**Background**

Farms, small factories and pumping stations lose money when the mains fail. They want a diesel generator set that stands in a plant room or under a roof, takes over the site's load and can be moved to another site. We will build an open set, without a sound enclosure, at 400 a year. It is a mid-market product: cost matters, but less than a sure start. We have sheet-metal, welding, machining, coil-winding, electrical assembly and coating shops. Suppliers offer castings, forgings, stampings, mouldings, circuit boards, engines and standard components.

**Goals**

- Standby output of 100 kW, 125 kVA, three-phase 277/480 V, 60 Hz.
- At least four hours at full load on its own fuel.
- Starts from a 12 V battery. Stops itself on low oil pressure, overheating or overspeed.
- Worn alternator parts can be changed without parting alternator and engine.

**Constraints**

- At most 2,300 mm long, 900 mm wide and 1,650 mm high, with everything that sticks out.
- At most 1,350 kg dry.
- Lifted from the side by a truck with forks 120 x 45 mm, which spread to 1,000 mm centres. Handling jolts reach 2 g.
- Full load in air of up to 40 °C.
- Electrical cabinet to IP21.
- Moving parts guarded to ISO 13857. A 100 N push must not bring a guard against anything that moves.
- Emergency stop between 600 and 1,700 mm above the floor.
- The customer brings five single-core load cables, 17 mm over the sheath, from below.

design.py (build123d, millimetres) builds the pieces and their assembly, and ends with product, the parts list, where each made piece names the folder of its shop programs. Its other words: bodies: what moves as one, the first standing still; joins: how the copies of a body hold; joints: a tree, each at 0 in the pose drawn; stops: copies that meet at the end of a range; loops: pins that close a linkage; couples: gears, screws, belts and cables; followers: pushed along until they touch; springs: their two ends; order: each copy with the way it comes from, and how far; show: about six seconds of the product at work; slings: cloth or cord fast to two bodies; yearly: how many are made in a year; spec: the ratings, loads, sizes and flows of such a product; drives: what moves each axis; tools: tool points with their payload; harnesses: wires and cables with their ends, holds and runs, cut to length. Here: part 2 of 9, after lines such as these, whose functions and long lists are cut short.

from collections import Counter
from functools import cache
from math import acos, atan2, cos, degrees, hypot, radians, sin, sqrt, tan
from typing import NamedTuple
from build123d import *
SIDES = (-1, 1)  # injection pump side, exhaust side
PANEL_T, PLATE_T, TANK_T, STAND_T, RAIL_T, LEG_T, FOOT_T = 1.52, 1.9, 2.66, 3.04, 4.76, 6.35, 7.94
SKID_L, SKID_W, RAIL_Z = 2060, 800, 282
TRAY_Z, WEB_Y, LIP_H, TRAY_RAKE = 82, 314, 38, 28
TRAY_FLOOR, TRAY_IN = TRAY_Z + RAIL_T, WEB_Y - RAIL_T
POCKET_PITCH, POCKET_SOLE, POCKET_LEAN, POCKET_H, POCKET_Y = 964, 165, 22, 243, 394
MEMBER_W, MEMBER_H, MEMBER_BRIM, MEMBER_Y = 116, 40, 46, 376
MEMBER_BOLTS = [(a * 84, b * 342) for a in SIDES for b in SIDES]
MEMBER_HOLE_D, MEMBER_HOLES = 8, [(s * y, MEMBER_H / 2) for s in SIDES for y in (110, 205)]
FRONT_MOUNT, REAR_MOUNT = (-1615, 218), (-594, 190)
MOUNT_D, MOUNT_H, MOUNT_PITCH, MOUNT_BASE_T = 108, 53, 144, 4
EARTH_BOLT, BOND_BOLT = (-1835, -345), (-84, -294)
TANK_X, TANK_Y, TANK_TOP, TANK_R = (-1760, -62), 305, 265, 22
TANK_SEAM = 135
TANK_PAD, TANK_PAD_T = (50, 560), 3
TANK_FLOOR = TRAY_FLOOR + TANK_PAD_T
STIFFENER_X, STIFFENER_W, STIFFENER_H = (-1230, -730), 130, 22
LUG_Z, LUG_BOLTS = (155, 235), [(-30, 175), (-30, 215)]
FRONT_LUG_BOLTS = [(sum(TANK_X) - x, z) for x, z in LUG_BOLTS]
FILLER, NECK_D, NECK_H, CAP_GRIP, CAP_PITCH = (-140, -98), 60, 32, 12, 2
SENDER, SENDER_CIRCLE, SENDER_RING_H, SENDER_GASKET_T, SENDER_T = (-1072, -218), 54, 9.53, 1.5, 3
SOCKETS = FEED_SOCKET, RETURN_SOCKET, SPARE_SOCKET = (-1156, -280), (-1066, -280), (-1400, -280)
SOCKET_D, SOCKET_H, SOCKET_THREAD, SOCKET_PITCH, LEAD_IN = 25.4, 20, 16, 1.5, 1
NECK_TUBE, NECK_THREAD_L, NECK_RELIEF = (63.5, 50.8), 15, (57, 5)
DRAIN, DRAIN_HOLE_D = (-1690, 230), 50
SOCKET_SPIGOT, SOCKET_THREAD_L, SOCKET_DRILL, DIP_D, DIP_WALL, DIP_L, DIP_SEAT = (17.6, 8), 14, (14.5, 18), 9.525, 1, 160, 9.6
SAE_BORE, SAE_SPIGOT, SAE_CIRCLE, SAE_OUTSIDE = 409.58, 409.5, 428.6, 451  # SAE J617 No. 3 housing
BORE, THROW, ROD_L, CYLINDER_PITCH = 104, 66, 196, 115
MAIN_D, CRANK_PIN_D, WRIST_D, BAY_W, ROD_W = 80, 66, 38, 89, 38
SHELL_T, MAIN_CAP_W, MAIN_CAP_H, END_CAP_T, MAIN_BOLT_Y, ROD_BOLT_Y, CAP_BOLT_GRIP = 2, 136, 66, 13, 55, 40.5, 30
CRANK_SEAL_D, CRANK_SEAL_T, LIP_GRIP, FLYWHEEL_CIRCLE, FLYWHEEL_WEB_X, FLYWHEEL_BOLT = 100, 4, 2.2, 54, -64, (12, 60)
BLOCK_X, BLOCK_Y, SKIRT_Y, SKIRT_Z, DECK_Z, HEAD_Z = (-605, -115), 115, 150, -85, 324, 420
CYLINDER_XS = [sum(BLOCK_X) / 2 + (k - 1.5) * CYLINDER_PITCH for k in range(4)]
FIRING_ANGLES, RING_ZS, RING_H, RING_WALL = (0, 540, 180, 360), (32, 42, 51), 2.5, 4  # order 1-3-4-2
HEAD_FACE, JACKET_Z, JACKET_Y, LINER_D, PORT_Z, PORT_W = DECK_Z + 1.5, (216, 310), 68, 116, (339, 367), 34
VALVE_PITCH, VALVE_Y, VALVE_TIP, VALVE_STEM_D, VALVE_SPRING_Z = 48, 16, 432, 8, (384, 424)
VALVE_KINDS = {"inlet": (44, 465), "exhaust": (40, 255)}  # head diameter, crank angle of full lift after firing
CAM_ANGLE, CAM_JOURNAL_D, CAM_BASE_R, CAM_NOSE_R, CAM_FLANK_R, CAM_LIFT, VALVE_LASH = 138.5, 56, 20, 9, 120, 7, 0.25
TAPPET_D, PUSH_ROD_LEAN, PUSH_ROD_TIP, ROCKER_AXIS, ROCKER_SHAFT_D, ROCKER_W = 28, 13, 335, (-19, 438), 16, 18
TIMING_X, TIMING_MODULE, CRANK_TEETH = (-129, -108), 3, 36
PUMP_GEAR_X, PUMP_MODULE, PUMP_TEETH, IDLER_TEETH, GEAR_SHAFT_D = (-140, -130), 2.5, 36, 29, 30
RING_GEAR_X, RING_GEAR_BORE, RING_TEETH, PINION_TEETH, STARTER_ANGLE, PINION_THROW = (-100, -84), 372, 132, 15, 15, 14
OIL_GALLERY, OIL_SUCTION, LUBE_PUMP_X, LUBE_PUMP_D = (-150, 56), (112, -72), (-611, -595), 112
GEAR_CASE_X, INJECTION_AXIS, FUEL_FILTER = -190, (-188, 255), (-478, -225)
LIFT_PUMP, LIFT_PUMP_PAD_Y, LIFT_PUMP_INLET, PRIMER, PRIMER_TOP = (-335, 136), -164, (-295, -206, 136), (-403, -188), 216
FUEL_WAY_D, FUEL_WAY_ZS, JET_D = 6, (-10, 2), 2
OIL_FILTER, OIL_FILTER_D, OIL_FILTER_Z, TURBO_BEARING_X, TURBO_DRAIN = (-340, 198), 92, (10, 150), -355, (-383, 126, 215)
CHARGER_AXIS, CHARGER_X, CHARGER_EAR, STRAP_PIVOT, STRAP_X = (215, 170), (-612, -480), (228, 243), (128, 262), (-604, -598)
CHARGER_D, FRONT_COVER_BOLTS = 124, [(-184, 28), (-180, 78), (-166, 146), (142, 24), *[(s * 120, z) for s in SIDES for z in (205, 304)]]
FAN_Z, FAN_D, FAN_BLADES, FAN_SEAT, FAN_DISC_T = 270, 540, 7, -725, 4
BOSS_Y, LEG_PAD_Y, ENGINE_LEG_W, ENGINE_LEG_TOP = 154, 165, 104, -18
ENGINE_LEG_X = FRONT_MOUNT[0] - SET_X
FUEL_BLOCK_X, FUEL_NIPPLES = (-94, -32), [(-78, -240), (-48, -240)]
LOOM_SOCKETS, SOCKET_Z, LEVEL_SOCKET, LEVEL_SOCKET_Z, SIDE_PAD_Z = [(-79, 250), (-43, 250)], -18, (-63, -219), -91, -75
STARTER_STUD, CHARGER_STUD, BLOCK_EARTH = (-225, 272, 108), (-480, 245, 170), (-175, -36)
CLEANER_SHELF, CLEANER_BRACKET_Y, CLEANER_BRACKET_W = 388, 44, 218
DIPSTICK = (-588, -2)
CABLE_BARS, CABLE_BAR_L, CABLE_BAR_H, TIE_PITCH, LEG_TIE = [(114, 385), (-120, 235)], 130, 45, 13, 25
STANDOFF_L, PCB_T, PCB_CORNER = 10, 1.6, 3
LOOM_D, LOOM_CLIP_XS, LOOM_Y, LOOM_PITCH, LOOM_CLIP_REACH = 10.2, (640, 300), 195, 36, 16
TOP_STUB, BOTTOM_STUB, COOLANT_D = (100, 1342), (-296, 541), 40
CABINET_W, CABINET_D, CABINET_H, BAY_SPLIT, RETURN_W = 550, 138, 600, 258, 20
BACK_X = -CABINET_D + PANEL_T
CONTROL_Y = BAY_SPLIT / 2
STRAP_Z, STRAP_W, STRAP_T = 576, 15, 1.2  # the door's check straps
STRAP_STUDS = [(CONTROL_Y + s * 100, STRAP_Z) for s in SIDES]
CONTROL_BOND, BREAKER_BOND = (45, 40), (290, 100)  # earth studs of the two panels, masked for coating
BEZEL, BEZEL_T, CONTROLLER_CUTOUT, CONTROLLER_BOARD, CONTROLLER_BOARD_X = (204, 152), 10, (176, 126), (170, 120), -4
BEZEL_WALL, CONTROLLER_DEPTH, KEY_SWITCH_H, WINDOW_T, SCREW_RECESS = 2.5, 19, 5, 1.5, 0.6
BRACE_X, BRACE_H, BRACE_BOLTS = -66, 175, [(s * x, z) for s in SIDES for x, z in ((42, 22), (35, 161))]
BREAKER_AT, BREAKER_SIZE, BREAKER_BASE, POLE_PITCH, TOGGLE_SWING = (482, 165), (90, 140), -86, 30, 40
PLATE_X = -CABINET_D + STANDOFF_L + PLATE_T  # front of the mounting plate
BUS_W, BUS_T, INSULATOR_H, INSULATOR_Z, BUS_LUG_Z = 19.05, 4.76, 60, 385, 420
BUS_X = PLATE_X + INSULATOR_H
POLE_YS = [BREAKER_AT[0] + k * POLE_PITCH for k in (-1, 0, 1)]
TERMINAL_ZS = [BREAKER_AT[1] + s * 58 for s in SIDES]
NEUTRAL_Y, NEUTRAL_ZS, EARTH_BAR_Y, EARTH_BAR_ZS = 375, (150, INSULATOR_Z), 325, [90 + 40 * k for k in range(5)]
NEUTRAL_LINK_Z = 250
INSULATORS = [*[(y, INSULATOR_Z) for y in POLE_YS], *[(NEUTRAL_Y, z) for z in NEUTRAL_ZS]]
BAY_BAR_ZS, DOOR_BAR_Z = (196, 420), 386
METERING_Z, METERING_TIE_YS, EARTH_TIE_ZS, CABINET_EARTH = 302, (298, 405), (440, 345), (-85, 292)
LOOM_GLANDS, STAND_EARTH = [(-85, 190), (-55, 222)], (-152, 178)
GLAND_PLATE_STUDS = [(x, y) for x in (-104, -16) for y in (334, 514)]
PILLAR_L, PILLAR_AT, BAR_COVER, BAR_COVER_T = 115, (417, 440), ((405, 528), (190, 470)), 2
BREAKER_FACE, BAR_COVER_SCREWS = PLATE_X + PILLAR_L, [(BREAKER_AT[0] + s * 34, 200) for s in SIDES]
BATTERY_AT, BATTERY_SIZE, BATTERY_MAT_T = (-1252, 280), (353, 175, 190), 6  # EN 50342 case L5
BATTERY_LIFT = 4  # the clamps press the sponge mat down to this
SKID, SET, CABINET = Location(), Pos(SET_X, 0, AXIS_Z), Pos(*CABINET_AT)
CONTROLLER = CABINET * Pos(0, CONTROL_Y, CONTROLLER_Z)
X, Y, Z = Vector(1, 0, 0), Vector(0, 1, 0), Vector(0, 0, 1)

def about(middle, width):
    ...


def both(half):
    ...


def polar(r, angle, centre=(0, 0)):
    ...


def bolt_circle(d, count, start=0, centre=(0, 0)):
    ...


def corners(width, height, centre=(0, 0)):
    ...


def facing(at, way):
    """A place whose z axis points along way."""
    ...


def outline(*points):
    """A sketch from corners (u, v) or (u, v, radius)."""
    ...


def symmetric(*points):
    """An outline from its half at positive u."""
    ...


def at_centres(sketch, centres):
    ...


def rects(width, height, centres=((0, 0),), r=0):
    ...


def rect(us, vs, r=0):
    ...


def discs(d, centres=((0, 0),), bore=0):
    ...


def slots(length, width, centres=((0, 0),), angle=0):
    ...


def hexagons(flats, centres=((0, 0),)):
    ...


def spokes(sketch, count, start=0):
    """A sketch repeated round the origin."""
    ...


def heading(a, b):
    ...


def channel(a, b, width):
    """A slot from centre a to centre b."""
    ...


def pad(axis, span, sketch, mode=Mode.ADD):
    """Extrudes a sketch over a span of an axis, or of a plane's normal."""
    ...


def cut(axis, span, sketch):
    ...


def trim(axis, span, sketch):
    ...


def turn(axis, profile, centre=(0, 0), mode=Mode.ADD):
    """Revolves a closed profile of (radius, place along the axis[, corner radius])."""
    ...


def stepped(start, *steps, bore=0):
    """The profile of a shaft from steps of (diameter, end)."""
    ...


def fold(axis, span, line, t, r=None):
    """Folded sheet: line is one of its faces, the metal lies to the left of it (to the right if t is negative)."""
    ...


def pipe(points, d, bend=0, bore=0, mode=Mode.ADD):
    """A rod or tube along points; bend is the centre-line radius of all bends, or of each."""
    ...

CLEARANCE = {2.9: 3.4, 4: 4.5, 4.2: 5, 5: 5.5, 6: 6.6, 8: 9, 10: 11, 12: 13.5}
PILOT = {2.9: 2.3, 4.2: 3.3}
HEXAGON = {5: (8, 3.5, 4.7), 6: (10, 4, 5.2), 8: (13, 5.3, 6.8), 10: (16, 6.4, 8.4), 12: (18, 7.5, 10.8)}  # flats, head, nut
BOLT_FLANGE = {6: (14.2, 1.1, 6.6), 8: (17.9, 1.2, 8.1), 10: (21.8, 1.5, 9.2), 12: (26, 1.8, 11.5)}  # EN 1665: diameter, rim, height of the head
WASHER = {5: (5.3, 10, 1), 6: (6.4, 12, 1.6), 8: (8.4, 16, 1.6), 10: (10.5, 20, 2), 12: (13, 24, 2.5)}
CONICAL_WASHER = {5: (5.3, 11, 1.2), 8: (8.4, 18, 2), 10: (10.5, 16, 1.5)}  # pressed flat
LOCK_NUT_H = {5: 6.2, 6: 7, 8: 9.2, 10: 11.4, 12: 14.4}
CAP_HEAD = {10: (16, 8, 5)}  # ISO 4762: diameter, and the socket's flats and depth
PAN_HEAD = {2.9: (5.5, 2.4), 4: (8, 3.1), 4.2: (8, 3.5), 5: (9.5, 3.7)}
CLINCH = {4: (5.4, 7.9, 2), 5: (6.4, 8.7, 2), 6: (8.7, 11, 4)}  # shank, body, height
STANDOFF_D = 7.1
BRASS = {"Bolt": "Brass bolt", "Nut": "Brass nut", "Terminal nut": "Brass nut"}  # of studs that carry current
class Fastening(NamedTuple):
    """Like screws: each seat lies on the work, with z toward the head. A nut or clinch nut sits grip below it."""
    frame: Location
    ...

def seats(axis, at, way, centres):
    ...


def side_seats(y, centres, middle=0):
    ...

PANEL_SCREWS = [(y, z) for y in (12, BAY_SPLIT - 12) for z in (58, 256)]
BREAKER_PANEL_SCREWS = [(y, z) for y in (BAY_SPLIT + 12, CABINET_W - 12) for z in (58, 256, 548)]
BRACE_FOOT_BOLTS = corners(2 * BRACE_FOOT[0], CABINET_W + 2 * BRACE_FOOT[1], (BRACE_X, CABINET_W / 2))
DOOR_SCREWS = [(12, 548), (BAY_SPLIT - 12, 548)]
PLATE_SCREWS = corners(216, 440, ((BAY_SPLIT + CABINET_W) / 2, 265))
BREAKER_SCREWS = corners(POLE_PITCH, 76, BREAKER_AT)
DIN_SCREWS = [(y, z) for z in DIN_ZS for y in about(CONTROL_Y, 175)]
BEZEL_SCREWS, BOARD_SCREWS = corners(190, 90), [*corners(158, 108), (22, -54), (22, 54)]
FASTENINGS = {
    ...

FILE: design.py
    "battery tray": Fastening(SKID, "Locking bolt", 6, 20, seats("z", RAIL_Z + STAND_T, 1, corners(BATTERY_SIZE[0] + 58, 20, (BATTERY_AT[0], 344))), "Lock nut", STAND_T + RAIL_T),
    "battery clamps": Fastening(SKID, "Locking bolt", 6, 12, seats("z", RAIL_Z + 2 * STAND_T, 1, [(x, BATTERY_AT[1] - 20) for x in about(BATTERY_AT[0], BATTERY_SIZE[0] + 40)]), "Clinch nut", 2 * STAND_T),
    "braces": Fastening(CABINET, "Locking bolt", 8, 16, side_seats(CABINET_W / 2 + STAND_T, [(BRACE_X + x, z) for x, z in BRACE_BOLTS], CABINET_W / 2), "Lock nut", STAND_T + PANEL_T),
    "brace feet": Fastening(CABINET, "Locking bolt", 8, 20, seats("z", STAND_T, 1, BRACE_FOOT_BOLTS), "Lock nut", 2 * STAND_T),
    "stand earth": Fastening(CABINET, "Bolt", 6, 16, seats("z", 0, 1, [STAND_EARTH]), "Nut", STAND_T),
    "cabinet earth": Fastening(CABINET, "Bolt", 6, 16, seats("z", PANEL_T, 1, [CABINET_EARTH]), "Nut", PANEL_T + STAND_T),
    "bay earth": Fastening(CABINET, "Bolt", 6, 16, seats("x", BACK_X + CABLE_BAR_H, 1, [(CONTROL_Y, BAY_BAR_ZS[1])]), "Nut", PLATE_T),
    "door earth": Fastening(CABINET, "Bolt", 6, 16, seats("x", -PANEL_T - CABLE_BAR_H, -1, [(CONTROL_Y, DOOR_BAR_Z)]), "Nut", PLATE_T),
    "control panel": Fastening(CABINET, "Screw", 5, 10, seats("x", 0, 1, PANEL_SCREWS), "Clinch nut", 2 * PANEL_T),
    "breaker panel": Fastening(CABINET, "Screw", 5, 10, seats("x", 0, 1, BREAKER_PANEL_SCREWS), "Clinch nut", 2 * PANEL_T),
    "door": Fastening(CABINET, "Screw", 5, 10, seats("x", 0, 1, DOOR_SCREWS), "Clinch nut", 2 * PANEL_T),
    "mounting plate": Fastening(CABINET, "Screw", 4, 8, seats("x", PLATE_X, 1, PLATE_SCREWS)),
    "breaker": Fastening(CABINET, "Screw", 4, 20, seats("x", BREAKER_BASE + 14, 1, BREAKER_SCREWS), "Clinch nut", 14 + PLATE_T),
    "insulator feet": Fastening(CABINET, "Bolt", 8, 16, seats("x", PLATE_X - PLATE_T, -1, INSULATORS)),
    "insulator heads": Fastening(CABINET, "Bolt", 8, 20, seats("x", BUS_X + BUS_T, 1, INSULATORS)),
    "line terminals": Fastening(CABINET, "Bolt", 8, 20, seats("x", BUS_X + BUS_T, 1, [(y, TERMINAL_ZS[1]) for y in POLE_YS])),
    "load terminals": Fastening(CABINET, "Bolt", 8, 16, seats("x", BUS_X, 1, [(y, TERMINAL_ZS[0]) for y in POLE_YS])),
    "bus lugs": Fastening(CABINET, "Bolt", 8, 25, seats("x", BUS_X + BUS_T, 1, [*[(y, BUS_LUG_Z) for y in (*POLE_YS, NEUTRAL_Y)], (NEUTRAL_Y, TERMINAL_ZS[0]), (NEUTRAL_Y, NEUTRAL_LINK_Z)]), "Nut", BUS_T),
    "earth bar": Fastening(CABINET, "Bolt", 6, 16, seats("x", PLATE_X + BUS_T, 1, [(EARTH_BAR_Y, z) for z in EARTH_BAR_ZS]), "Clinch nut", BUS_T + PLATE_T),
    "bar cover": Fastening(CABINET, "Screw", 4, 8, seats("x", BREAKER_FACE + BAR_COVER_T, 1, BAR_COVER_SCREWS)),
    "pillar head": Fastening(CABINET, "Screw", 4, 8, seats("x", BREAKER_FACE + BAR_COVER_T, 1, [PILLAR_AT])),
    "pillar foot": Fastening(CABINET, "Screw", 4, 8, seats("x", PLATE_X - PLATE_T, -1, [PILLAR_AT])),
    "gland plate": Fastening(CABINET, "Stud", 5, 12, seats("z", 0, -1, GLAND_PLATE_STUDS), "Lock nut", PANEL_T + STAND_T),
    "controller board": Fastening(CONTROLLER, "Tapping screw", 2.9, 9.5, seats("x", CONTROLLER_BOARD_X - PCB_T, -1, BOARD_SCREWS)),
    "controller back": Fastening(CONTROLLER, "Tapping screw", 2.9, 9.5, seats("x", SCREW_RECESS - PANEL_T - BEZEL_WALL, -1, BEZEL_SCREWS)),
    "rails": Fastening(CABINET, "Stud", 5, 12, seats("x", -CABINET_D, -1, DIN_SCREWS), "Lock nut", PANEL_T + 1),
    "bay straps": Fastening(CABINET, "Stud", 5, 12, seats("x", -CABINET_D, -1, STRAP_STUDS), "Lock nut", PANEL_T + STRAP_T),
    "door straps": Fastening(CABINET, "Stud", 5, 12, seats("x", 0, 1, STRAP_STUDS), "Lock nut", PANEL_T + STRAP_T),
    "bay bond": Fastening(CABINET, "Stud", 5, 12, seats("x", -CABINET_D, -1, [CONTROL_BOND]), "Lock nut", PANEL_T),
    "control bond": Fastening(CABINET, "Stud", 5, 12, seats("x", 0, 1, [CONTROL_BOND]), "Lock nut", PANEL_T),
    "breaker bond": Fastening(CABINET, "Stud", 5, 12, seats("x", 0, 1, [BREAKER_BOND]), "Lock nut", PANEL_T),
}


# Against the engine's shaking, locking bolts have a serrated flange; contacts take a ribbed washer, and small screws and what turns a patch on the thread
RIB_LOCKED = ("earth", "bond", "block earth", "engine legs", "box earth", "box rear", "stand earth", "cabinet earth", "bay earth", "door earth", "earth bar",
              "insulator feet", "insulator heads", "line terminals", "load terminals", "bus lugs")
THREAD_LOCKED = ("sender", "members", "hub", "discs", "fan", "regulator", "outlet grilles", "hems", "box sides", "box lid",
                 "control panel", "breaker panel", "door", "mounting plate", "breaker", "bar cover", "pillar head", "pillar foot")
SPRUNG = ("field terminals", "varistor", "bus lugs")  # a spring under the nut keeps the contact's pressure as copper and laminate settle
PAINTED = ("adaptor", "frame", "end bracket", "side bars", "box sides", "box lid", "wall bonds", "lid bond")  # in the alternator's colour


def drill(*names, d=None, beyond=3):
    """The holes of these fastenings, in a piece that is built in their frame: clearance holes, unless d is given. They end so far beyond the screws' tips."""
    for f in map(FASTENINGS.get, names):
        with Locations(*f.seats):
            Cylinder((d or CLEARANCE[f.d]) / 2, f.length + beyond, align=(Align.CENTER, Align.CENTER, Align.MAX), mode=Mode.SUBTRACT)


def tap(*names, beyond=3):
    for name in names:
        drill(name, d=PILOT.get(FASTENINGS[name].d, FASTENINGS[name].d), beyond=beyond)


def clinch(*names):
    for name in names:
        drill(name, d=CLINCH[FASTENINGS[name].d][0])


def shank(d, length):
    return [(0, -length), (d / 2 - 0.6, -length), (d / 2, 0.6 - length), (d / 2, 0)]


def chamfered_hexagon(flats, height):
    pad("z", (0, height), hexagons(flats))
    turn("z", [(0, 0), (flats / 2, 0), (0.6 * flats, 0.08 * flats), (0.6 * flats, height - 0.08 * flats), (flats / 2, height), (0, height)], mode=Mode.INTERSECT)


def make_bolt(d, length):
    with BuildPart() as p:
        chamfered_hexagon(*HEXAGON[d][:2])
        turn("z", [*shank(d, length), (0, 0)])
    return p.part


def make_locking_bolt(d, length):
    flats, (flange, rim, height) = HEXAGON[d][0], BOLT_FLANGE[d]
    with BuildPart() as p:
        chamfered_hexagon(flats, height)
        turn("z", [*shank(d, length), (flange / 2, 0), (flange / 2, rim), (d / 2, 2 * rim), (0, 2 * rim)])
    return p.part


def make_screw(d, length):
    head, height = PAN_HEAD[d]
    tip = [(0, -length), (0.1 * d, -length), (d / 2, 0.8 * d - length), (d / 2, 0)] if d in PILOT else shank(d, length)
    with BuildPart() as p:
        turn("z", [*tip, (head / 2, 0), (head / 2, height, height / 2), (0, height)])
        cut("z", (height / 2, height), spokes(rects(0.9 * d, 0.2 * d), 2))
    return p.part


def make_cap_screw(d, length):
    head, flats, depth = CAP_HEAD[d]
    with BuildPart() as p:
        turn("z", [*shank(d, length), (head / 2, 0), (head / 2, d - 1), (head / 2 - 0.9, d), (0, d)])
        cut("z", (d - depth, d), hexagons(flats))
    return p.part


def make_stud(d, length):  # self-clinching, its head flush in the sheet
    with BuildPart() as p:
        turn("z", [*[(r, -z) for r, z in shank(d, length)], (0, 0)])
    return p.part


def make_nut(d):
    with BuildPart() as p:
        chamfered_hexagon(HEXAGON[d][0], HEXAGON[d][2])
        Hole(d / 2)
    return p.part


def make_lock_nut(d):
    flats, _, height = HEXAGON[d]
    with BuildPart() as p:
        chamfered_hexagon(flats, height)
        turn("z", [(0, height), (0.47 * flats, height), (0.4 * flats, LOCK_NUT_H[d]), (0, LOCK_NUT_H[d])])
        Hole(d / 2)
    return p.part


def make_ring(outside, bore, length):
    with BuildPart() as p:
        pad("z", (0, length), discs(outside, bore=bore))
    return p.part


def make_washer(d):
    bore, outside, t = WASHER[d]
    return make_ring(outside, bore, t)


def make_conical_washer(d):
    bore, outside, t = CONICAL_WASHER[d]
    return make_ring(outside, bore, t)


def make_standoff():
    return make_ring(STANDOFF_D, 4, STANDOFF_L)


def make_clinch_nut(d):
    neck, body, height = CLINCH[d]
    with BuildPart() as p:
        turn("z", stepped(-0.9, (neck, 0), (body, height), bore=d))
    return p.part


class Fastener(NamedTuple):
    fastening: str
    kind: str
    piece: str
    copy: str
    place: Location
    sizes: tuple


def size_name(sizes):
    return f"{'' if sizes[0] in PILOT else 'M'}{'x'.join(map(str, sizes))}"


def list_fasteners():
    """Every clinch nut, washer, screw and nut, in the order in which they are fitted."""
    counts, found = Counter(), []
    for name, f in FASTENINGS.items():
        below = Pos(0, 0, -f.grip) * Rot(180, 0, 0)
        treatment = ", thread lock" * (name in THREAD_LOCKED) + ", painted" * (name in PAINTED)
        stack = [(f.nut, (f.d,), below)] if f.nut == "Clinch nut" else []
        if f.kind == "Bolt" and f.washer:
            stack += [("Lock washer" if name in RIB_LOCKED else "Washer", (f.d,), Pos()), (f.kind, (f.d, f.length), Pos(0, 0, WASHER[f.d][2]))]
        else:
            stack += [(f.kind, (f.d, f.length), Rot(180, 0, 0) if f.kind == "Stud" else Pos())]
        if name in SPRUNG:
            stack += [("Spring washer", (f.d,), below)]
            below *= Pos(0, 0, CONICAL_WASHER[f.d][2])
        stack += [(f.nut, (f.d,), below)] if f.nut in ("Nut", "Lock nut") else []
        if f.lugs:
            on_lugs = below * Pos(0, 0, HEXAGON[f.d][2] + f.lugs)
            stack += [("Conical washer", (f.d,), on_lugs), ("Terminal nut", (f.d,), on_lugs * Pos(0, 0, CONICAL_WASHER[f.d][2]))]
        for kind, sizes, offset in stack:
            piece = f"{BRASS.get(kind, kind) if f.lugs else kind} {size_name(sizes)}{treatment if kind == f.kind else ''}"
            for seat in f.seats:
                counts[piece] += 1
                found.append(Fastener(name, kind, piece, f"{piece}-{counts[piece]}", f.frame * seat * offset, sizes))
    return found


FASTENERS = list_fasteners()
STANDARDS = {"Bolt": ("ISO4017", make_bolt), "Locking bolt": ("hexagon bolt with serrated lock flange, EN 1665", make_locking_bolt),
             "Cap screw": ("ISO4762", make_cap_screw), "Screw": ("ISO7045", make_screw), "Tapping screw": ("TAPPING", make_screw), "Stud": ("STUD", make_stud),
             "Nut": ("ISO4032", make_nut), "Terminal nut": ("ISO4032", make_nut), "Lock nut": ("ISO7040", make_lock_nut), "Clinch nut": ("CLINCH", make_clinch_nut),
             "Washer": ("ISO7089", make_washer), "Lock washer": ("ribbed lock washer for", make_washer), "Conical washer": ("DIN6796", make_conical_washer),
             "Spring washer": ("conical spring washer DIN 6796 for", make_conical_washer)}


def fasteners(piece):
    found = [f for f in FASTENERS if f.piece == piece]
    return copies(STANDARDS[found[0].kind][1](*found[0].sizes), [f.place for f in found])


def copies(piece, places):
    return [place * piece for place in places]


# ---------------------------------------------------------------- Skid, tank and battery

def make_skid_tray():
    edge = SKID_W / 2
    half = [(edge, RAIL_Z - LIP_H), (edge, RAIL_Z), (TRAY_IN, RAIL_Z), (TRAY_IN, TRAY_FLOOR)]
    rake_z, rake_r = 165, 260
    with BuildPart() as p:
        fold("x", (-SKID_L, 0), [*half, *[(-y, z) for y, z in reversed(half)]], RAIL_T)
        trim("y", both(edge), outline((0, RAIL_Z), (-SKID_L, RAIL_Z), (-SKID_L, rake_z, rake_r), (TRAY_RAKE - SKID_L, TRAY_Z + 12), (TRAY_RAKE - SKID_L, TRAY_Z),
                                      (-TRAY_RAKE, TRAY_Z), (-TRAY_RAKE, TRAY_Z + 12), (0, rake_z, rake_r)))
        for (x, z), length in zip(LUG_BOLTS, (38, 26)):
            cut("y", both(WEB_Y), slots(length, CLEARANCE[10], [(x - (length - CLEARANCE[10]) / 2, z)]))
        cut("y", both(WEB_Y), slots(CLEARANCE[10] + 6, CLEARANCE[10], FRONT_LUG_BOLTS))
        cut("z", (TRAY_Z, TRAY_FLOOR), discs(DRAIN_HOLE_D, [DRAIN]))
        drill("members", "earth", "posts", "stand", "battery tray")
    return p.part


def make_fork_pocket():
    lean, sole = radians(POCKET_LEAN), POCKET_SOLE / 2
    top = sole + POCKET_H * tan(lean)
    saddle = (TRAY_Z - RAIL_T * sin(lean)) / cos(lean)  # up the wall to the edge on which the tray lies
    with BuildPart() as p:
        fold("y", both(POCKET_Y), [(-top, POCKET_H), (-sole, 0), (sole, 0), (top, POCKET_H)], RAIL_T)
        for s in SIDES:
            wall = Plane((s * sole, 0, 0), x_dir=Y * s, z_dir=(s * cos(lean), 0, -sin(lean)))
            cut(wall, both(2 * RAIL_T), rect(both(WEB_Y), (saddle, 2 * POCKET_H)))
            cut(wall, both(2 * RAIL_T), discs(9, [(a * 356, v) for a in SIDES for v in (125, 150, 175)]))
        cut("z", (0, RAIL_T), discs(18, [(0, s * 355) for s in SIDES]))  # anchor bolts
    return p.part


def make_cross_member(mount_y):
    web, brim = MEMBER_W / 2, MEMBER_W / 2 + MEMBER_BRIM
    with BuildPart() as p:
        fold("y", both(MEMBER_Y), [(brim, RAIL_T), (web, RAIL_T), (web, MEMBER_H), (-web, MEMBER_H), (-web, RAIL_T), (-brim, RAIL_T)], RAIL_T)
        cut("z", (0, RAIL_T), discs(CLEARANCE[12], MEMBER_BOLTS))
        cut("z", (0, MEMBER_H), discs(CLEARANCE[10], [(0, s * y) for s in SIDES for y in about(mount_y, MOUNT_PITCH)]))
        cut("z", (0, MEMBER_H), discs(CLEARANCE[8], [BOND_BOLT]))
        cut("x", both(web), discs(MEMBER_HOLE_D, MEMBER_HOLES))
    return p.part


def make_front_cross_member():
    return make_cross_member(FRONT_MOUNT[1])


def make_rear_cross_member():
    return make_cross_member(REAR_MOUNT[1])


def make_loom_clip():
    centre = [(0, LOOM_D / 2 + 1)]
    with BuildPart() as p:
        pad("x", both(7), discs(LOOM_D + 2, centre))
        pad("z", (0, 1), rect(both(7), (-2, LOOM_CLIP_REACH + 8)))
        cut("x", both(7), discs(LOOM_D - 0.2, centre))
        cut("z", (0, 1), discs(CLEARANCE[6], [(0, LOOM_CLIP_REACH)]))
    return p.part


def tank_section():
    return rect((TANK_X[0] + TANK_T, TANK_X[1] - TANK_T), (TANK_FLOOR + TANK_T, TANK_TOP - TANK_T), TANK_R)


def make_tank_top():
    with BuildPart() as p:
        fold("y", both(TANK_Y - 2), [(TANK_X[1], TANK_SEAM), (TANK_X[1], TANK_TOP), (TANK_X[0], TANK_TOP), (TANK_X[0], TANK_SEAM)], TANK_T, TANK_R)
        for d, centres in ((NECK_TUBE[1], [FILLER]), (40, [SENDER]), (SOCKET_SPIGOT[0] + 0.4, SOCKETS)):
            cut("z", (TANK_SEAM, TANK_TOP), discs(d, centres))
    return p.part


def make_tank_bottom():
    with BuildPart() as p:
        fold("y", both(TANK_Y - 2), [(TANK_X[0], TANK_SEAM), (TANK_X[0], TANK_FLOOR), (TANK_X[1], TANK_FLOOR), (TANK_X[1], TANK_SEAM)], TANK_T, TANK_R)
        cut("z", (TANK_FLOOR, TANK_SEAM), discs(SOCKET_SPIGOT[0] + 0.4, [DRAIN]))
    return p.part


def make_tank_side():
    with BuildPart() as p:
        pad("y", both(TANK_T / 2), tank_section())
    return p.part


TANK_SIDE_Y = TANK_Y - 8


def make_tank_baffle():
    half, low, high, notch = TANK_SIDE_Y - TANK_T / 2, TANK_FLOOR + TANK_T, TANK_TOP - TANK_T, 35
    with BuildPart() as p:
        pad("x", both(TANK_T / 2), symmetric((half - notch, low), (half, low + notch), (half, high - notch), (half - notch, high)))
        cut("x", both(TANK_T), discs(70, [(160 * k, (low + high) / 2) for k in (-1, 0, 1)]))
    return p.part


def make_tank_pad():  # keeps the tank off the wet tray
    with BuildPart() as p:
        pad("z", (0, TANK_PAD_T), rects(*TANK_PAD, r=4))
    return p.part


def make_tank_stiffener():
    half, top = STIFFENER_W / 2, TANK_TOP + STIFFENER_H
    with BuildPart() as p:
        fold("x", STIFFENER_X, [(half, TANK_TOP), (half, top), (-half, top), (-half, TANK_TOP)], TANK_T)
    return p.part


def make_tank_lug():
    middle = sum(LUG_Z) / 2
    with BuildPart() as p:
        fold("z", [z - middle for z in LUG_Z], [(TANK_X[1] + 48, TRAY_IN), (TANK_X[1], TRAY_IN), (TANK_X[1], TRAY_IN - 55)], RAIL_T)
        cut("y", (0, WEB_Y), discs(CLEARANCE[10], [(x, z - middle) for x, z in LUG_BOLTS]))
    return p.part


def make_filler_neck():
    run_out = NECK_H - NECK_THREAD_L
    with BuildPart() as p:
        turn("z", stepped(0, (NECK_TUBE[0], run_out - NECK_RELIEF[1]), (NECK_RELIEF[0], run_out), (NECK_D, NECK_H), bore=NECK_TUBE[1]))
        chamfer(p.edges().filter_by(GeomType.CIRCLE).group_by(Axis.Z)[-1], LEAD_IN)
    return p.part


def make_tank_socket():
    with BuildPart() as p:
        turn("z", stepped(-SOCKET_SPIGOT[1], (SOCKET_SPIGOT[0], 0), (SOCKET_D, SOCKET_H), bore=DIP_SEAT))
        chamfer(p.edges().group_by(Axis.Z)[-1].sort_by(SortBy.RADIUS)[-1], LEAD_IN)
        for d, depth in ((SOCKET_THREAD, SOCKET_THREAD_L), SOCKET_DRILL):
            cut("z", (SOCKET_H - depth, SOCKET_H), discs(d))
    return p.part


def make_dip_tube():
    return make_ring(DIP_D, DIP_D - 2 * DIP_WALL, DIP_L)


def make_sender_flange(t, hole):
    with BuildPart() as p:
        pad("z", (0, t), discs(69, bore=40))
        cut("z", (0, t), discs(hole, bolt_circle(SENDER_CIRCLE, 5)))
    return p.part


def make_sender_ring():
    return make_sender_flange(SENDER_RING_H, 5)


def make_sender_gasket():
    return make_sender_flange(SENDER_GASKET_T, CLEARANCE[5])


def make_level_sender():
    with BuildPart() as p:
        turn("z", stepped(-175, (12, -110), (34, -80), (12, 0), (69, SENDER_T), (36, 9)))
        cut("z", (0, SENDER_T), discs(CLEARANCE[5], bolt_circle(SENDER_CIRCLE, 5)))
        pad("z", (9, 18), rects(6.3, 0.8, [(s * 10, 0) for s in SIDES]))
    return p.part


def make_filler_cap():
    with BuildPart() as p:
        turn("z", [(NECK_D / 2, -CAP_GRIP), (38, -CAP_GRIP), (38, 12, 8), (0, 16), (0, 0), (NECK_D / 2, 0)])
        cut("z", (-CAP_GRIP, 16), discs(14, bolt_circle(84, 10)))
    return p.part


def make_tank_plug():
    with BuildPart() as p:
        chamfered_hexagon(22, 8)
        pad("z", (-12, 0), discs(SOCKET_THREAD))
    return p.part


def make_hose_tail():
    with BuildPart() as p:
        chamfered_hexagon(22, 12)
        turn("z", stepped(-12, (SOCKET_THREAD, 0), (13, 22), (8, 52)))
        Hole(3)
    return p.part


def make_vibration_mount():
    r = MOUNT_D / 2
    with BuildPart() as p:
        pad("z", (0, MOUNT_BASE_T), outline((0, -104, 16), (66, 0, r), (0, 104, 16), (-66, 0, r)))
        turn("z", [(0, MOUNT_BASE_T), (r - 8, MOUNT_BASE_T), (r - 10, 16), (r, 16), (r, 24), (r - 8, 42, 14), (18, 46), (16, MOUNT_H), (0, MOUNT_H)])
        cut("z", (0, MOUNT_BASE_T), discs(CLEARANCE[10], [(0, y) for y in about(0, MOUNT_PITCH)]))
        cut("z", (MOUNT_H - 26, MOUNT_H), discs(12))
    return p.part


def make_battery_tray():
    near, far = about(BATTERY_AT[1], BATTERY_SIZE[1] + 2 * STAND_T + 1)
    with BuildPart() as p:
        fold("x", about(BATTERY_AT[0], BATTERY_SIZE[0] + 88), [(near, RAIL_Z + 28), (near, RAIL_Z), (far, RAIL_Z), (far, RAIL_Z + 28)], STAND_T)
        drill("battery tray")
        clinch("battery clamps")
    return p.part


BATTERY_LEDGE, BATTERY_POSTS = 20, [(-142, 55, 19.5), (142, 55, 17.9)]  # EN 50342 posts, plus and minus, taper 1 in 9


def make_battery_mat():
    with BuildPart() as p:
        pad("z", (0, BATTERY_MAT_T), rects(BATTERY_SIZE[0] - 3, BATTERY_SIZE[1] - 10, r=5))
    return p.part


def make_battery():
    length, width, height = BATTERY_SIZE
    with BuildPart() as p:
        pad("x", both(length / 2), symmetric((width / 2, 0, 5), (width / 2, BATTERY_LEDGE)))
        pad("z", (BATTERY_LEDGE, height - 40), rects(length - 24, width - 6, r=8))
        pad("z", (height - 40, height - 17), rects(length - 20, width, r=8))
        pad("z", (height - 17, height), rect(both(length / 2 - 14), (-width / 2 + 4, 20), 8))
        for x, y, d in BATTERY_POSTS:
            turn("z", [(0, height - 17), (d / 2, height - 17), (d / 2 - 17 / 18, height), (0, height)], (x, y))
    return p.part


POST_CLAMP_H, POST_CLAMP_REACH = 14, 26


def make_post_clamp(d):
    with BuildPart() as p:
        pad("z", (1, POST_CLAMP_H), discs(32))
        pad("z", (1, POST_CLAMP_H), slots(POST_CLAMP_REACH + 20, 20, [(POST_CLAMP_REACH / 2, 0)]))
        pad("z", (POST_CLAMP_H, POST_CLAMP_H + 16), discs(8, [(POST_CLAMP_REACH, 0)]))
        pad("y", both(18), discs(9, [(-17, 7.5)]))  # pinch bolt
        turn("z", [(0, 0), (d / 2, 0), (d / 2 - 1, 18), (0, 18)], mode=Mode.SUBTRACT)
    return p.part


def make_post_cover():
    with BuildPart() as p:
        pad("z", (1, 34), rect((-25, 50), both(20), 3))
        fillet(p.edges().group_by(Axis.Z)[-1], 2.5)
        cut("x", (-23, 50), symmetric((18, 1), (16.8, 2.4), (16.8, 2.9), (18, 2.9), (18, 32)))  # its lips catch under the pinch bolt
    return p.part


def make_battery_clamp():
    edge, ledge = BATTERY_SIZE[0] / 2, BATTERY_LIFT + BATTERY_LEDGE
    with BuildPart() as p:
        fold("y", both(55), [(edge - 11, ledge), (edge + 4, ledge), (edge + 4, 0), (edge + 40, 0)], STAND_T)
        cut("z", (0, STAND_T), discs(CLEARANCE[6], [(edge + 20, 0)]))
    return p.part


# ---------------------------------------------------------------- Engine, a bought unit
# Fuel: dip tube, feed hose, supply line, lift pump, filter, injection pump, injectors; leak-off and overflow go back through the return line and hose.
# Oil: strainer, lube pump, gallery, main shells, crank pins; through the filter to the turbocharger, and down its drain to the sump.

def on_cylinders(v=0):
    return [(x, v) for x in CYLINDER_XS]


BULKHEAD_XS = [CYLINDER_XS[0] + (k - 0.5) * CYLINDER_PITCH for k in range(5)]

MAIN_BEARINGS = {  # width and middles
    "Main": (CYLINDER_PITCH - BAY_W, BULKHEAD_XS[1:4]), "End": (END_CAP_T, about(BULKHEAD_XS[2], 3 * CYLINDER_PITCH + BAY_W + END_CAP_T))}
CRANK_SEAL_XS, FILTER_WAY = (BLOCK_X[0] - 10, TIMING_X[1] + 1), (100, 168)
THERMOSTAT, THERMOSTAT_D, VENT = (-566, 78), 54, (-586, -58)
WATER_HOLES = [(x, 48) for x in BULKHEAD_XS[1:4]]
RUNNER_XS = [max(x, -500) for x in CYLINDER_XS]  # of the exhaust manifold
CAM_AXIS, STARTER_AXIS = polar(1.5 * TIMING_MODULE * CRANK_TEETH, CAM_ANGLE), polar(TIMING_MODULE * (RING_TEETH + PINION_TEETH) / 2, STARTER_ANGLE)
IDLER_REACH = PUMP_MODULE * (PUMP_TEETH + IDLER_TEETH) / 2
IDLER_AXIS = polar(IDLER_REACH, heading(CAM_AXIS, INJECTION_AXIS) - degrees(acos((Vector(INJECTION_AXIS) - Vector(CAM_AXIS)).length / 2 / IDLER_REACH)), CAM_AXIS)
INJECTOR_LINE = (-6, HEAD_FACE + 3), (-88, HEAD_Z)  # nozzle and inlet
INJECTOR_PLACES = [Pos(x, *INJECTOR_LINE[0]) * Rot(heading(*INJECTOR_LINE) - 90, 0, 0) for x in CYLINDER_XS]
SENDER_PLACES = {"Coolant sender": facing((THERMOSTAT[0], 122, 392), Y), "Oil sender": Pos(-320, 165, 185),
                 "Speed pickup": Rot(-45, 0, 0) * Pos(sum(RING_GEAR_X) / 2, 0, 222)}
SENDER_THREAD, SENDER_H = (16, 20), 38


class Valve(NamedTuple):
    kind: str
    x: float
    cam: float  # degrees from its lobe's nose to the tappet
    rise: float  # of the push rod, with the crank at rest
    tilt: float  # of the rocker
    lift: float


CAM_NOSE = CAM_BASE_R + CAM_LIFT - CAM_NOSE_R
PUSH_ROD_END = polar(PUSH_ROD_TIP, 90 - PUSH_ROD_LEAN, CAM_AXIS)


def valve_at_rest(kind, x, firing):
    cam = (firing + VALVE_KINDS[kind][1]) / 2
    rise = max(CAM_NOSE * cos(radians(cam)) + CAM_NOSE_R - CAM_BASE_R - VALVE_LASH, 0)
    tilt = rise * cos(radians(PUSH_ROD_LEAN)) / (ROCKER_AXIS[0] - PUSH_ROD_END[0])
    return Valve(kind, x, cam, rise, degrees(tilt), (VALVE_Y - ROCKER_AXIS[0]) * sin(tilt))


VALVES = [valve_at_rest(kind, x + side * (-1) ** k * VALVE_PITCH / 2, FIRING_ANGLES[k]) for kind, side in zip(VALVE_KINDS, (1, -1)) for k, x in enumerate(CYLINDER_XS)]
VALVE_SPRINGS = {"Valve spring": [valve for valve in VALVES if not valve.lift], "Open valve spring": [valve for valve in VALVES if valve.lift]}
PUSH_ROD_PLACES = [Pos(valve.x, *CAM_AXIS) * Rot(-PUSH_ROD_LEAN, 0, 0) for valve in VALVES]


def on_valves(kind):
    return [(valve.x, VALVE_Y) for valve in VALVES if valve.kind == kind]


def valve_places(kind):
    return [SET * Pos(valve.x, VALVE_Y, -valve.lift) for valve in VALVES if valve.kind == kind]


def spring_places(name):
    return [SET * Pos(valve.x, VALVE_Y, VALVE_SPRING_Z[0]) for valve in VALVE_SPRINGS[name]]


def bore_at(places, profile):
    """A stepped bore along the z axis of each place."""
    with BuildPart(mode=Mode.PRIVATE) as tool:
        turn("z", profile)
    add(copies(tool.part, places), mode=Mode.SUBTRACT)


def bore_push_rod_ways():
    bore_at(PUSH_ROD_PLACES, stepped(0, (TAPPET_D + 0.1, 80), (14, PUSH_ROD_TIP)))


def tap_sender(name):
    bore_at([SENDER_PLACES[name]], stepped(-SENDER_THREAD[1], (SENDER_THREAD[0], 0)))


def cut_water_jacket():
    """The pump lifts the water from the inlet into the near side; it passes round the last cylinder and rises on the far side."""
    front, rear = BLOCK_X
    for plan, zs in ((rect((front + 33, rear - 6), both(JACKET_Y), 20), JACKET_Z), (rect((front + 4, front + 60), (2 - JACKET_Y, -30), 6), about(FAN_Z, 40))):
        with BuildSketch(mode=Mode.PRIVATE) as water:
            add(plan)
            add([discs(LINER_D, [centre]) for centre in on_cylinders()], mode=Mode.SUBTRACT)
        cut("z", zs, water.sketch)
    cut("x", (front - 5, front + 14), discs(92, [(0, FAN_Z)]))
    cut("x", (front - 5, front + 12), channel((32, 180), (0, FAN_Z), 44))
    cut("x", (front + 5, front + 23), channel((110, 60), (48, 175), 40))
    cut("y", (110, 150), rect((front + 7, front + 22), about(60, 16)))
    cut("z", (JACKET_Z[1], DECK_Z), discs(14, WATER_HOLES))


def drill_way(*points, d=FUEL_WAY_D):
    pipe(points, d, 0.7 * d, mode=Mode.SUBTRACT)


def drill_oil_ways():
    """From the strainer to the pump, on to the gallery, from there to the main bearings, and through the filter to the turbocharger."""
    x, y = OIL_FILTER
    cut("x", LUBE_PUMP_X, discs(LUBE_PUMP_D))
    drill_way((CYLINDER_XS[0], *OIL_SUCTION), (LUBE_PUMP_X[1] - 2, *OIL_SUCTION), (LUBE_PUMP_X[1] - 2, *polar(46, heading((0, 0), OIL_SUCTION))), d=12)
    cut("x", (BLOCK_X[0] + 5, GEAR_CASE_X), discs(14, [OIL_GALLERY]))
    bore_at([facing((at, 0, 0), (0, *OIL_GALLERY)) for at in (LUBE_PUMP_X[1] - 1, *BULKHEAD_XS[1:4])], stepped(0, (7, hypot(*OIL_GALLERY))))
    drill_way((BULKHEAD_XS[2], 0, 0), (BULKHEAD_XS[2], *FILTER_WAY), (x + 20, 140, FILTER_WAY[1]), (x + 20, y, FILTER_WAY[1]), (x + 20, y, OIL_FILTER_Z[1] - 1), d=10)
    cut("z", (OIL_FILTER_Z[1], 185), discs(FUEL_WAY_D, [OIL_FILTER]))
    drill_way(TURBO_DRAIN, (TURBO_DRAIN[0], 96, TURBO_DRAIN[2]), (TURBO_DRAIN[0], 86, 110), d=12)


def cap_bolt_d(width):
    return 12 if width > END_CAP_T else 8


def cut_main_bearings():
    for width, xs in MAIN_BEARINGS.values():
        for x in xs:
            cut("x", about(x, width), rect(both(MAIN_CAP_W / 2), (SKIRT_Z, 0)))
            cut("x", about(x, width), discs(MAIN_D + 2 * SHELL_T))
        cut("z", (0, CAP_BOLT_GRIP + 3), discs(cap_bolt_d(width), [(x, y) for x in xs for y in both(MAIN_BOLT_Y)]))
    cut("x", (CRANK_SEAL_XS[0], CRANK_SEAL_XS[0] + CRANK_SEAL_T), discs(CRANK_SEAL_D))


def strap_bolt(centre):
    pad("x", STRAP_X, discs(8, [centre]))
    pad("x", (STRAP_X[0] - 6, STRAP_X[0]), hexagons(13, [centre]))


def cut_timing_room():
    for teeth, centre in ((CRANK_TEETH, (0, 0)), (2 * CRANK_TEETH, CAM_AXIS)):
        cut("x", (TIMING_X[0] - 1, TIMING_X[1] + 1), discs(TIMING_MODULE * (teeth + 2) + 2, [centre]))


def cut_gear_case():
    rear = BLOCK_X[1]
    cut_timing_room()
    for teeth, centre in ((PUMP_TEETH, CAM_AXIS), (IDLER_TEETH, IDLER_AXIS), (PUMP_TEETH, INJECTION_AXIS)):
        cut("x", (PUMP_GEAR_X[0] - 0.2, rear), discs(PUMP_MODULE * (teeth + 2) + 2, [centre]))
    cut("x", (GEAR_CASE_X + 20, rear), discs(GEAR_SHAFT_D + 0.1, [IDLER_AXIS]))
    cut("x", (GEAR_CASE_X, rear), discs(GEAR_SHAFT_D + 0.1, [INJECTION_AXIS]))


def front_hump(grow=0):
    """The housing of the oil and water pumps on the block's front."""
    return slots(400 + 2 * grow, 120 + 2 * grow, [(0, FAN_Z / 2 - 12)], 90)


def make_engine_block():
    front, rear = BLOCK_X
    rib = [(10, SKIRT_Y + 1, 5), (15, 138.5, 12), (34, 137, 0)]  # from its crown into the crankcase's wall
    case_bolts = [(-170, -28), (-186, 28), (-186, 140)]
    with BuildPart() as p:
        pad("x", BLOCK_X, symmetric((SKIRT_Y, SKIRT_Z), (SKIRT_Y, -62), (138, -56), (138, 62, 30), (BLOCK_Y, 130, 30), (BLOCK_Y, DECK_Z)))
        pad("x", (GEAR_CASE_X, rear), outline((-110, -50), (-170, -50, 20), (-222, 10, 30), (-258, 222, 40), (-258, 312, 14), (-110, 312)))
        # Camshaft tunnel, oil gallery, tappet cover and ribs
        pad("x", (front + 20, GEAR_CASE_X), discs(84, [CAM_AXIS]))
        pad("x", (front + 28, GEAR_CASE_X), outline((-110, 120), (-137, 120), (-123, 196), (-110, 196)))
        pad("x", (front + 3, GEAR_CASE_X), channel(OIL_GALLERY, (-130, 50), 26))
        pad("y", (-126, 126), rect((front + 40, GEAR_CASE_X - 20), (175, 295), 16))
        for x in BULKHEAD_XS[1:4]:
            pad("x", about(x, 16), symmetric((SKIRT_Y, -62), (SKIRT_Y, 60, 20), (131, 150), (131, 312), (BLOCK_Y, 320)))
        pad("z", (-62, 44), at_centres(symmetric(*[(u, -v, r) for u, v, r in rib], *reversed(rib)), [(x, 0) for x in BULKHEAD_XS[1:4]]))
        pad("x", (front + 20, GEAR_CASE_X), slots(40, 10, [(-142, 76)]))
        pad("y", both(131), discs(38, on_cylinders(235), bore=30))
        for centre in ((-428, -16), (-300, 8), (-208, -5)):
            turn("y", [(7, -BOSS_Y), (16, -BOSS_Y, 3), (22, -136), (22, 136), (16, BOSS_Y, 3), (7, BOSS_Y)], centre)
        # Front cover, its bolts and those of the gear case, and the lift pump's pad
        pad("x", (front, front + 22), outline((-130, -14), (-188, -14, 10), (-182, 146, 20), (-110, 196)))
        for centres, face, depth in ((FRONT_COVER_BOLTS, front, 30), (case_bolts, GEAR_CASE_X - 10, 10)):
            pad("x", (face, face + depth), discs(24, centres))
            pad("x", (face - 6, face), hexagons(13, centres))
        pad("y", (LIFT_PUMP_PAD_Y, -120), slots(104, 52, [LIFT_PUMP]))
        pad("y", (130, BOSS_Y), discs(28, [BLOCK_EARTH]))
        pad("y", both(LEG_PAD_Y), rect(about(ENGINE_LEG_X, 78), (SKIRT_Z, -22), 8))
        # Water pump with its inlet, oil filter head, charger bracket
        pad("x", (front - 10, front), front_hump())
        pipe([(-585, 120, 60), (-585, 262, 60), (-585, 262, 0)], COOLANT_D, 26, bore=COOLANT_D - 8)
        pad("z", (OIL_FILTER_Z[1], 185), channel((OIL_FILTER[0], 140), OIL_FILTER, OIL_FILTER_D + 6))
        pad("x", (-590, -540), rect((BLOCK_Y, CHARGER_AXIS[0] - 66), about(CHARGER_AXIS[1], 50)))
        pad("x", (STRAP_X[1], STRAP_X[1] + 20), channel((BLOCK_Y - 5, STRAP_PIVOT[1]), STRAP_PIVOT, 24))
        strap_bolt(STRAP_PIVOT)
        # Oil filler and dipstick tube
        turn("y", [(0, -130), (20, -130), (20, -178), (26, -178), (26, -196, 8), (0, -200)], (-570, 115))
        turn("y", stepped(-130, (30, -160), (18, -196)), DIPSTICK)
        for x in CYLINDER_XS:
            cut("x", about(x, BAY_W), symmetric((125, SKIRT_Z), (125, 55, 30), (92, 120, 20), (56, 135)))
        cut("z", (94, DECK_Z), discs(BORE, on_cylinders()))
        cut("x", (front - 10, rear), discs(MAIN_D + 0.1))
        cut("x", (front - 10, front + 14), discs(30.1, [(0, FAN_Z)]))
        cut("x", (front + 26, rear), discs(CAM_JOURNAL_D + 0.1, [CAM_AXIS]))
        cut_main_bearings()
        bore_push_rod_ways()
        cut_gear_case()
        cut_water_jacket()
        drill_oil_ways()
        tap_sender("Oil sender")
        tap("engine legs", "block earth", "belt plates")
    return p.part


def make_flywheel_housing():
    back = BLOCK_X[1]
    cover = [(-221, 10, 30), (-257, 222, 40), (-254, 305, 30), (-204, 360, 50), (-95, 364, 80), (-18, 318, 50), (-18, 100)]
    cover_bolts = [(-240, 300), (-196, 346), (-105, 349), (-34, 308), (-240, 215), (-222, 105)]
    jack_boss, union = (-206, 280), (-90, -140)
    with BuildPart() as p:
        turn("x", [(0, back), (205, back, 12), (218, -70), (218, -16), (SAE_OUTSIDE / 2, -16), (SAE_OUTSIDE / 2, 0), (0, 0)])
        pad("x", (back, back + 12), outline(*cover))
        turn("x", [(0, back), (78, back), (74, back + 24, 8), (0, back + 24)], (-108, 240))
        pad("x", (back, back + 16), discs(26, cover_bolts))
        pad("x", (back, back + 23), hexagons(13, cover_bolts))
        pad("x", (back, back + 19), channel(jack_boss, (-186, 170), 12))
        turn("x", [(5, back), (18, back), (14, back + 26, 3), (5, back + 26)], jack_boss)
        # Union of the oil separator
        pad("z", (330, 354), channel((back + 14, union[1]), union, 28))
        pad("z", (354, 372), hexagons(24, [union]))
        turn("z", [(0, 372), (11, 372), (11, 404, 3), (0, 404)], union)
        pad("y", about(CLEANER_BRACKET_Y, CLEANER_BRACKET_W - 2 * RAIL_T), rect((-72, -18), (150, 298), 10))
        turn("y", [(0, -12), (19, -12, 12), (19, 30, 8), (11, 34), (11, 70), (15, 70), (15, 84), (11, 84), (11, 132), (0, 132)], (-34, 314))  # crankcase breather
        pad("y", (-236, -150), rect((-72, -28), (70, 150), 10))
        pad("y", both(230), rect((-98, -24), (SIDE_PAD_Z, 40), 12))
        cut("y", (-230, -220), discs(12, [(-80, 24), (-42, 24)]))
        # Fuel connection block with the feed and return nipples
        pad("z", (-18, 8), rect(FUEL_BLOCK_X, (-252, -225), 4))
        pad("z", (-48, -18), discs(8, FUEL_NIPPLES))
        for (x, y), z in zip(FUEL_NIPPLES, FUEL_WAY_ZS):
            drill_way((x, y, -48), (x, y, z), (FUEL_BLOCK_X[0], y, z))
        # Sockets of the engine's own loom
        pad("z", (SOCKET_Z + 8, 8), rect((-98, -24), (225, 268), 4))
        pad("z", (SOCKET_Z, 0), rects(30, 22, LOOM_SOCKETS, 3))
        pad("z", (LEVEL_SOCKET_Z, SIDE_PAD_Z), rects(20, 12, [LEVEL_SOCKET], 2))
        pad("x", (back, -80), discs(120, [STARTER_AXIS]))  # starter flange
        pad(Plane(SENDER_PLACES["Speed pickup"]), (-16, 0), discs(28))
        tap_sender("Speed pickup")
        cut("x", (back, RING_GEAR_X[1]), discs(TIMING_MODULE * (PINION_TEETH + 3), [STARTER_AXIS]))
        cut("x", (-102, 0), discs(SAE_BORE))
        cut("x", (back, 0), discs(MAIN_D + 2))
        cut("x", (back, CRANK_SEAL_XS[1] + CRANK_SEAL_T), discs(CRANK_SEAL_D))
        cut_timing_room()
        tap("adaptor", "cleaner bracket", "oil pump")
    return p.part


def head_plan():
    return rect((BLOCK_X[0] + 3, BLOCK_X[1] - 6), both(BLOCK_Y), 14)


INJECTOR_PROFILE = stepped(0, (7, 26), (17, 108))


def cut_ports():
    """Two forked inlet ports from a gallery on the near side, four exhaust ports to the far side, and the water gallery above these."""
    cut("x", (-404, -211), rect((-206, -100), (372, 396), 8))
    cut("x", (BULKHEAD_XS[1] - 24, BULKHEAD_XS[3] + 24), rect((-109, -82), (PORT_Z[0] - 2, 392), 8))
    cut("z", PORT_Z, at_centres(symmetric((20, -95), (20, -45, 20), (52, 2, 18), (52, VALVE_Y + 18, 17)), [(x, 0) for x in BULKHEAD_XS[1:4:2]]))
    for valve, x in zip(on_valves("exhaust"), RUNNER_XS):
        cut("z", PORT_Z, channel(valve, (x, BLOCK_Y), PORT_W))
    for kind, (d, _) in VALVE_KINDS.items():
        seat = [(0, HEAD_FACE), (d / 2 + 0.5, HEAD_FACE), (d / 2 + 0.5, HEAD_FACE + 2), (d / 2 - 4.5, HEAD_FACE + 7), (d / 2 - 4.5, PORT_Z[0] + 4)]
        bore_at([Pos(*centre) for centre in on_valves(kind)], [*seat, *stepped(PORT_Z[0] + 4, (VALVE_STEM_D + 0.1, VALVE_SPRING_Z[0]), (34, HEAD_Z))[1:]])
    cut("x", (BLOCK_X[0] + 14, BLOCK_X[1] - 16), rect((40, 105), (375, 408), 8))
    cut("z", (HEAD_FACE, 390), discs(14, WATER_HOLES))
    cut("z", (400, HEAD_Z + 16), discs(THERMOSTAT_D, [THERMOSTAT]))
    pipe([(*VENT, HEAD_Z), (*VENT, 398), (VENT[0], 50, 398)], 7, 8, mode=Mode.SUBTRACT)
    bore_at(INJECTOR_PLACES, [(0, -12), (3.5, -12), *INJECTOR_PROFILE[2:]])
    for x in CYLINDER_XS:
        drill_way(*[(x, *point) for point in INJECTOR_LINE], (x, INJECTOR_LINE[1][0], HEAD_Z + 38), d=JET_D)
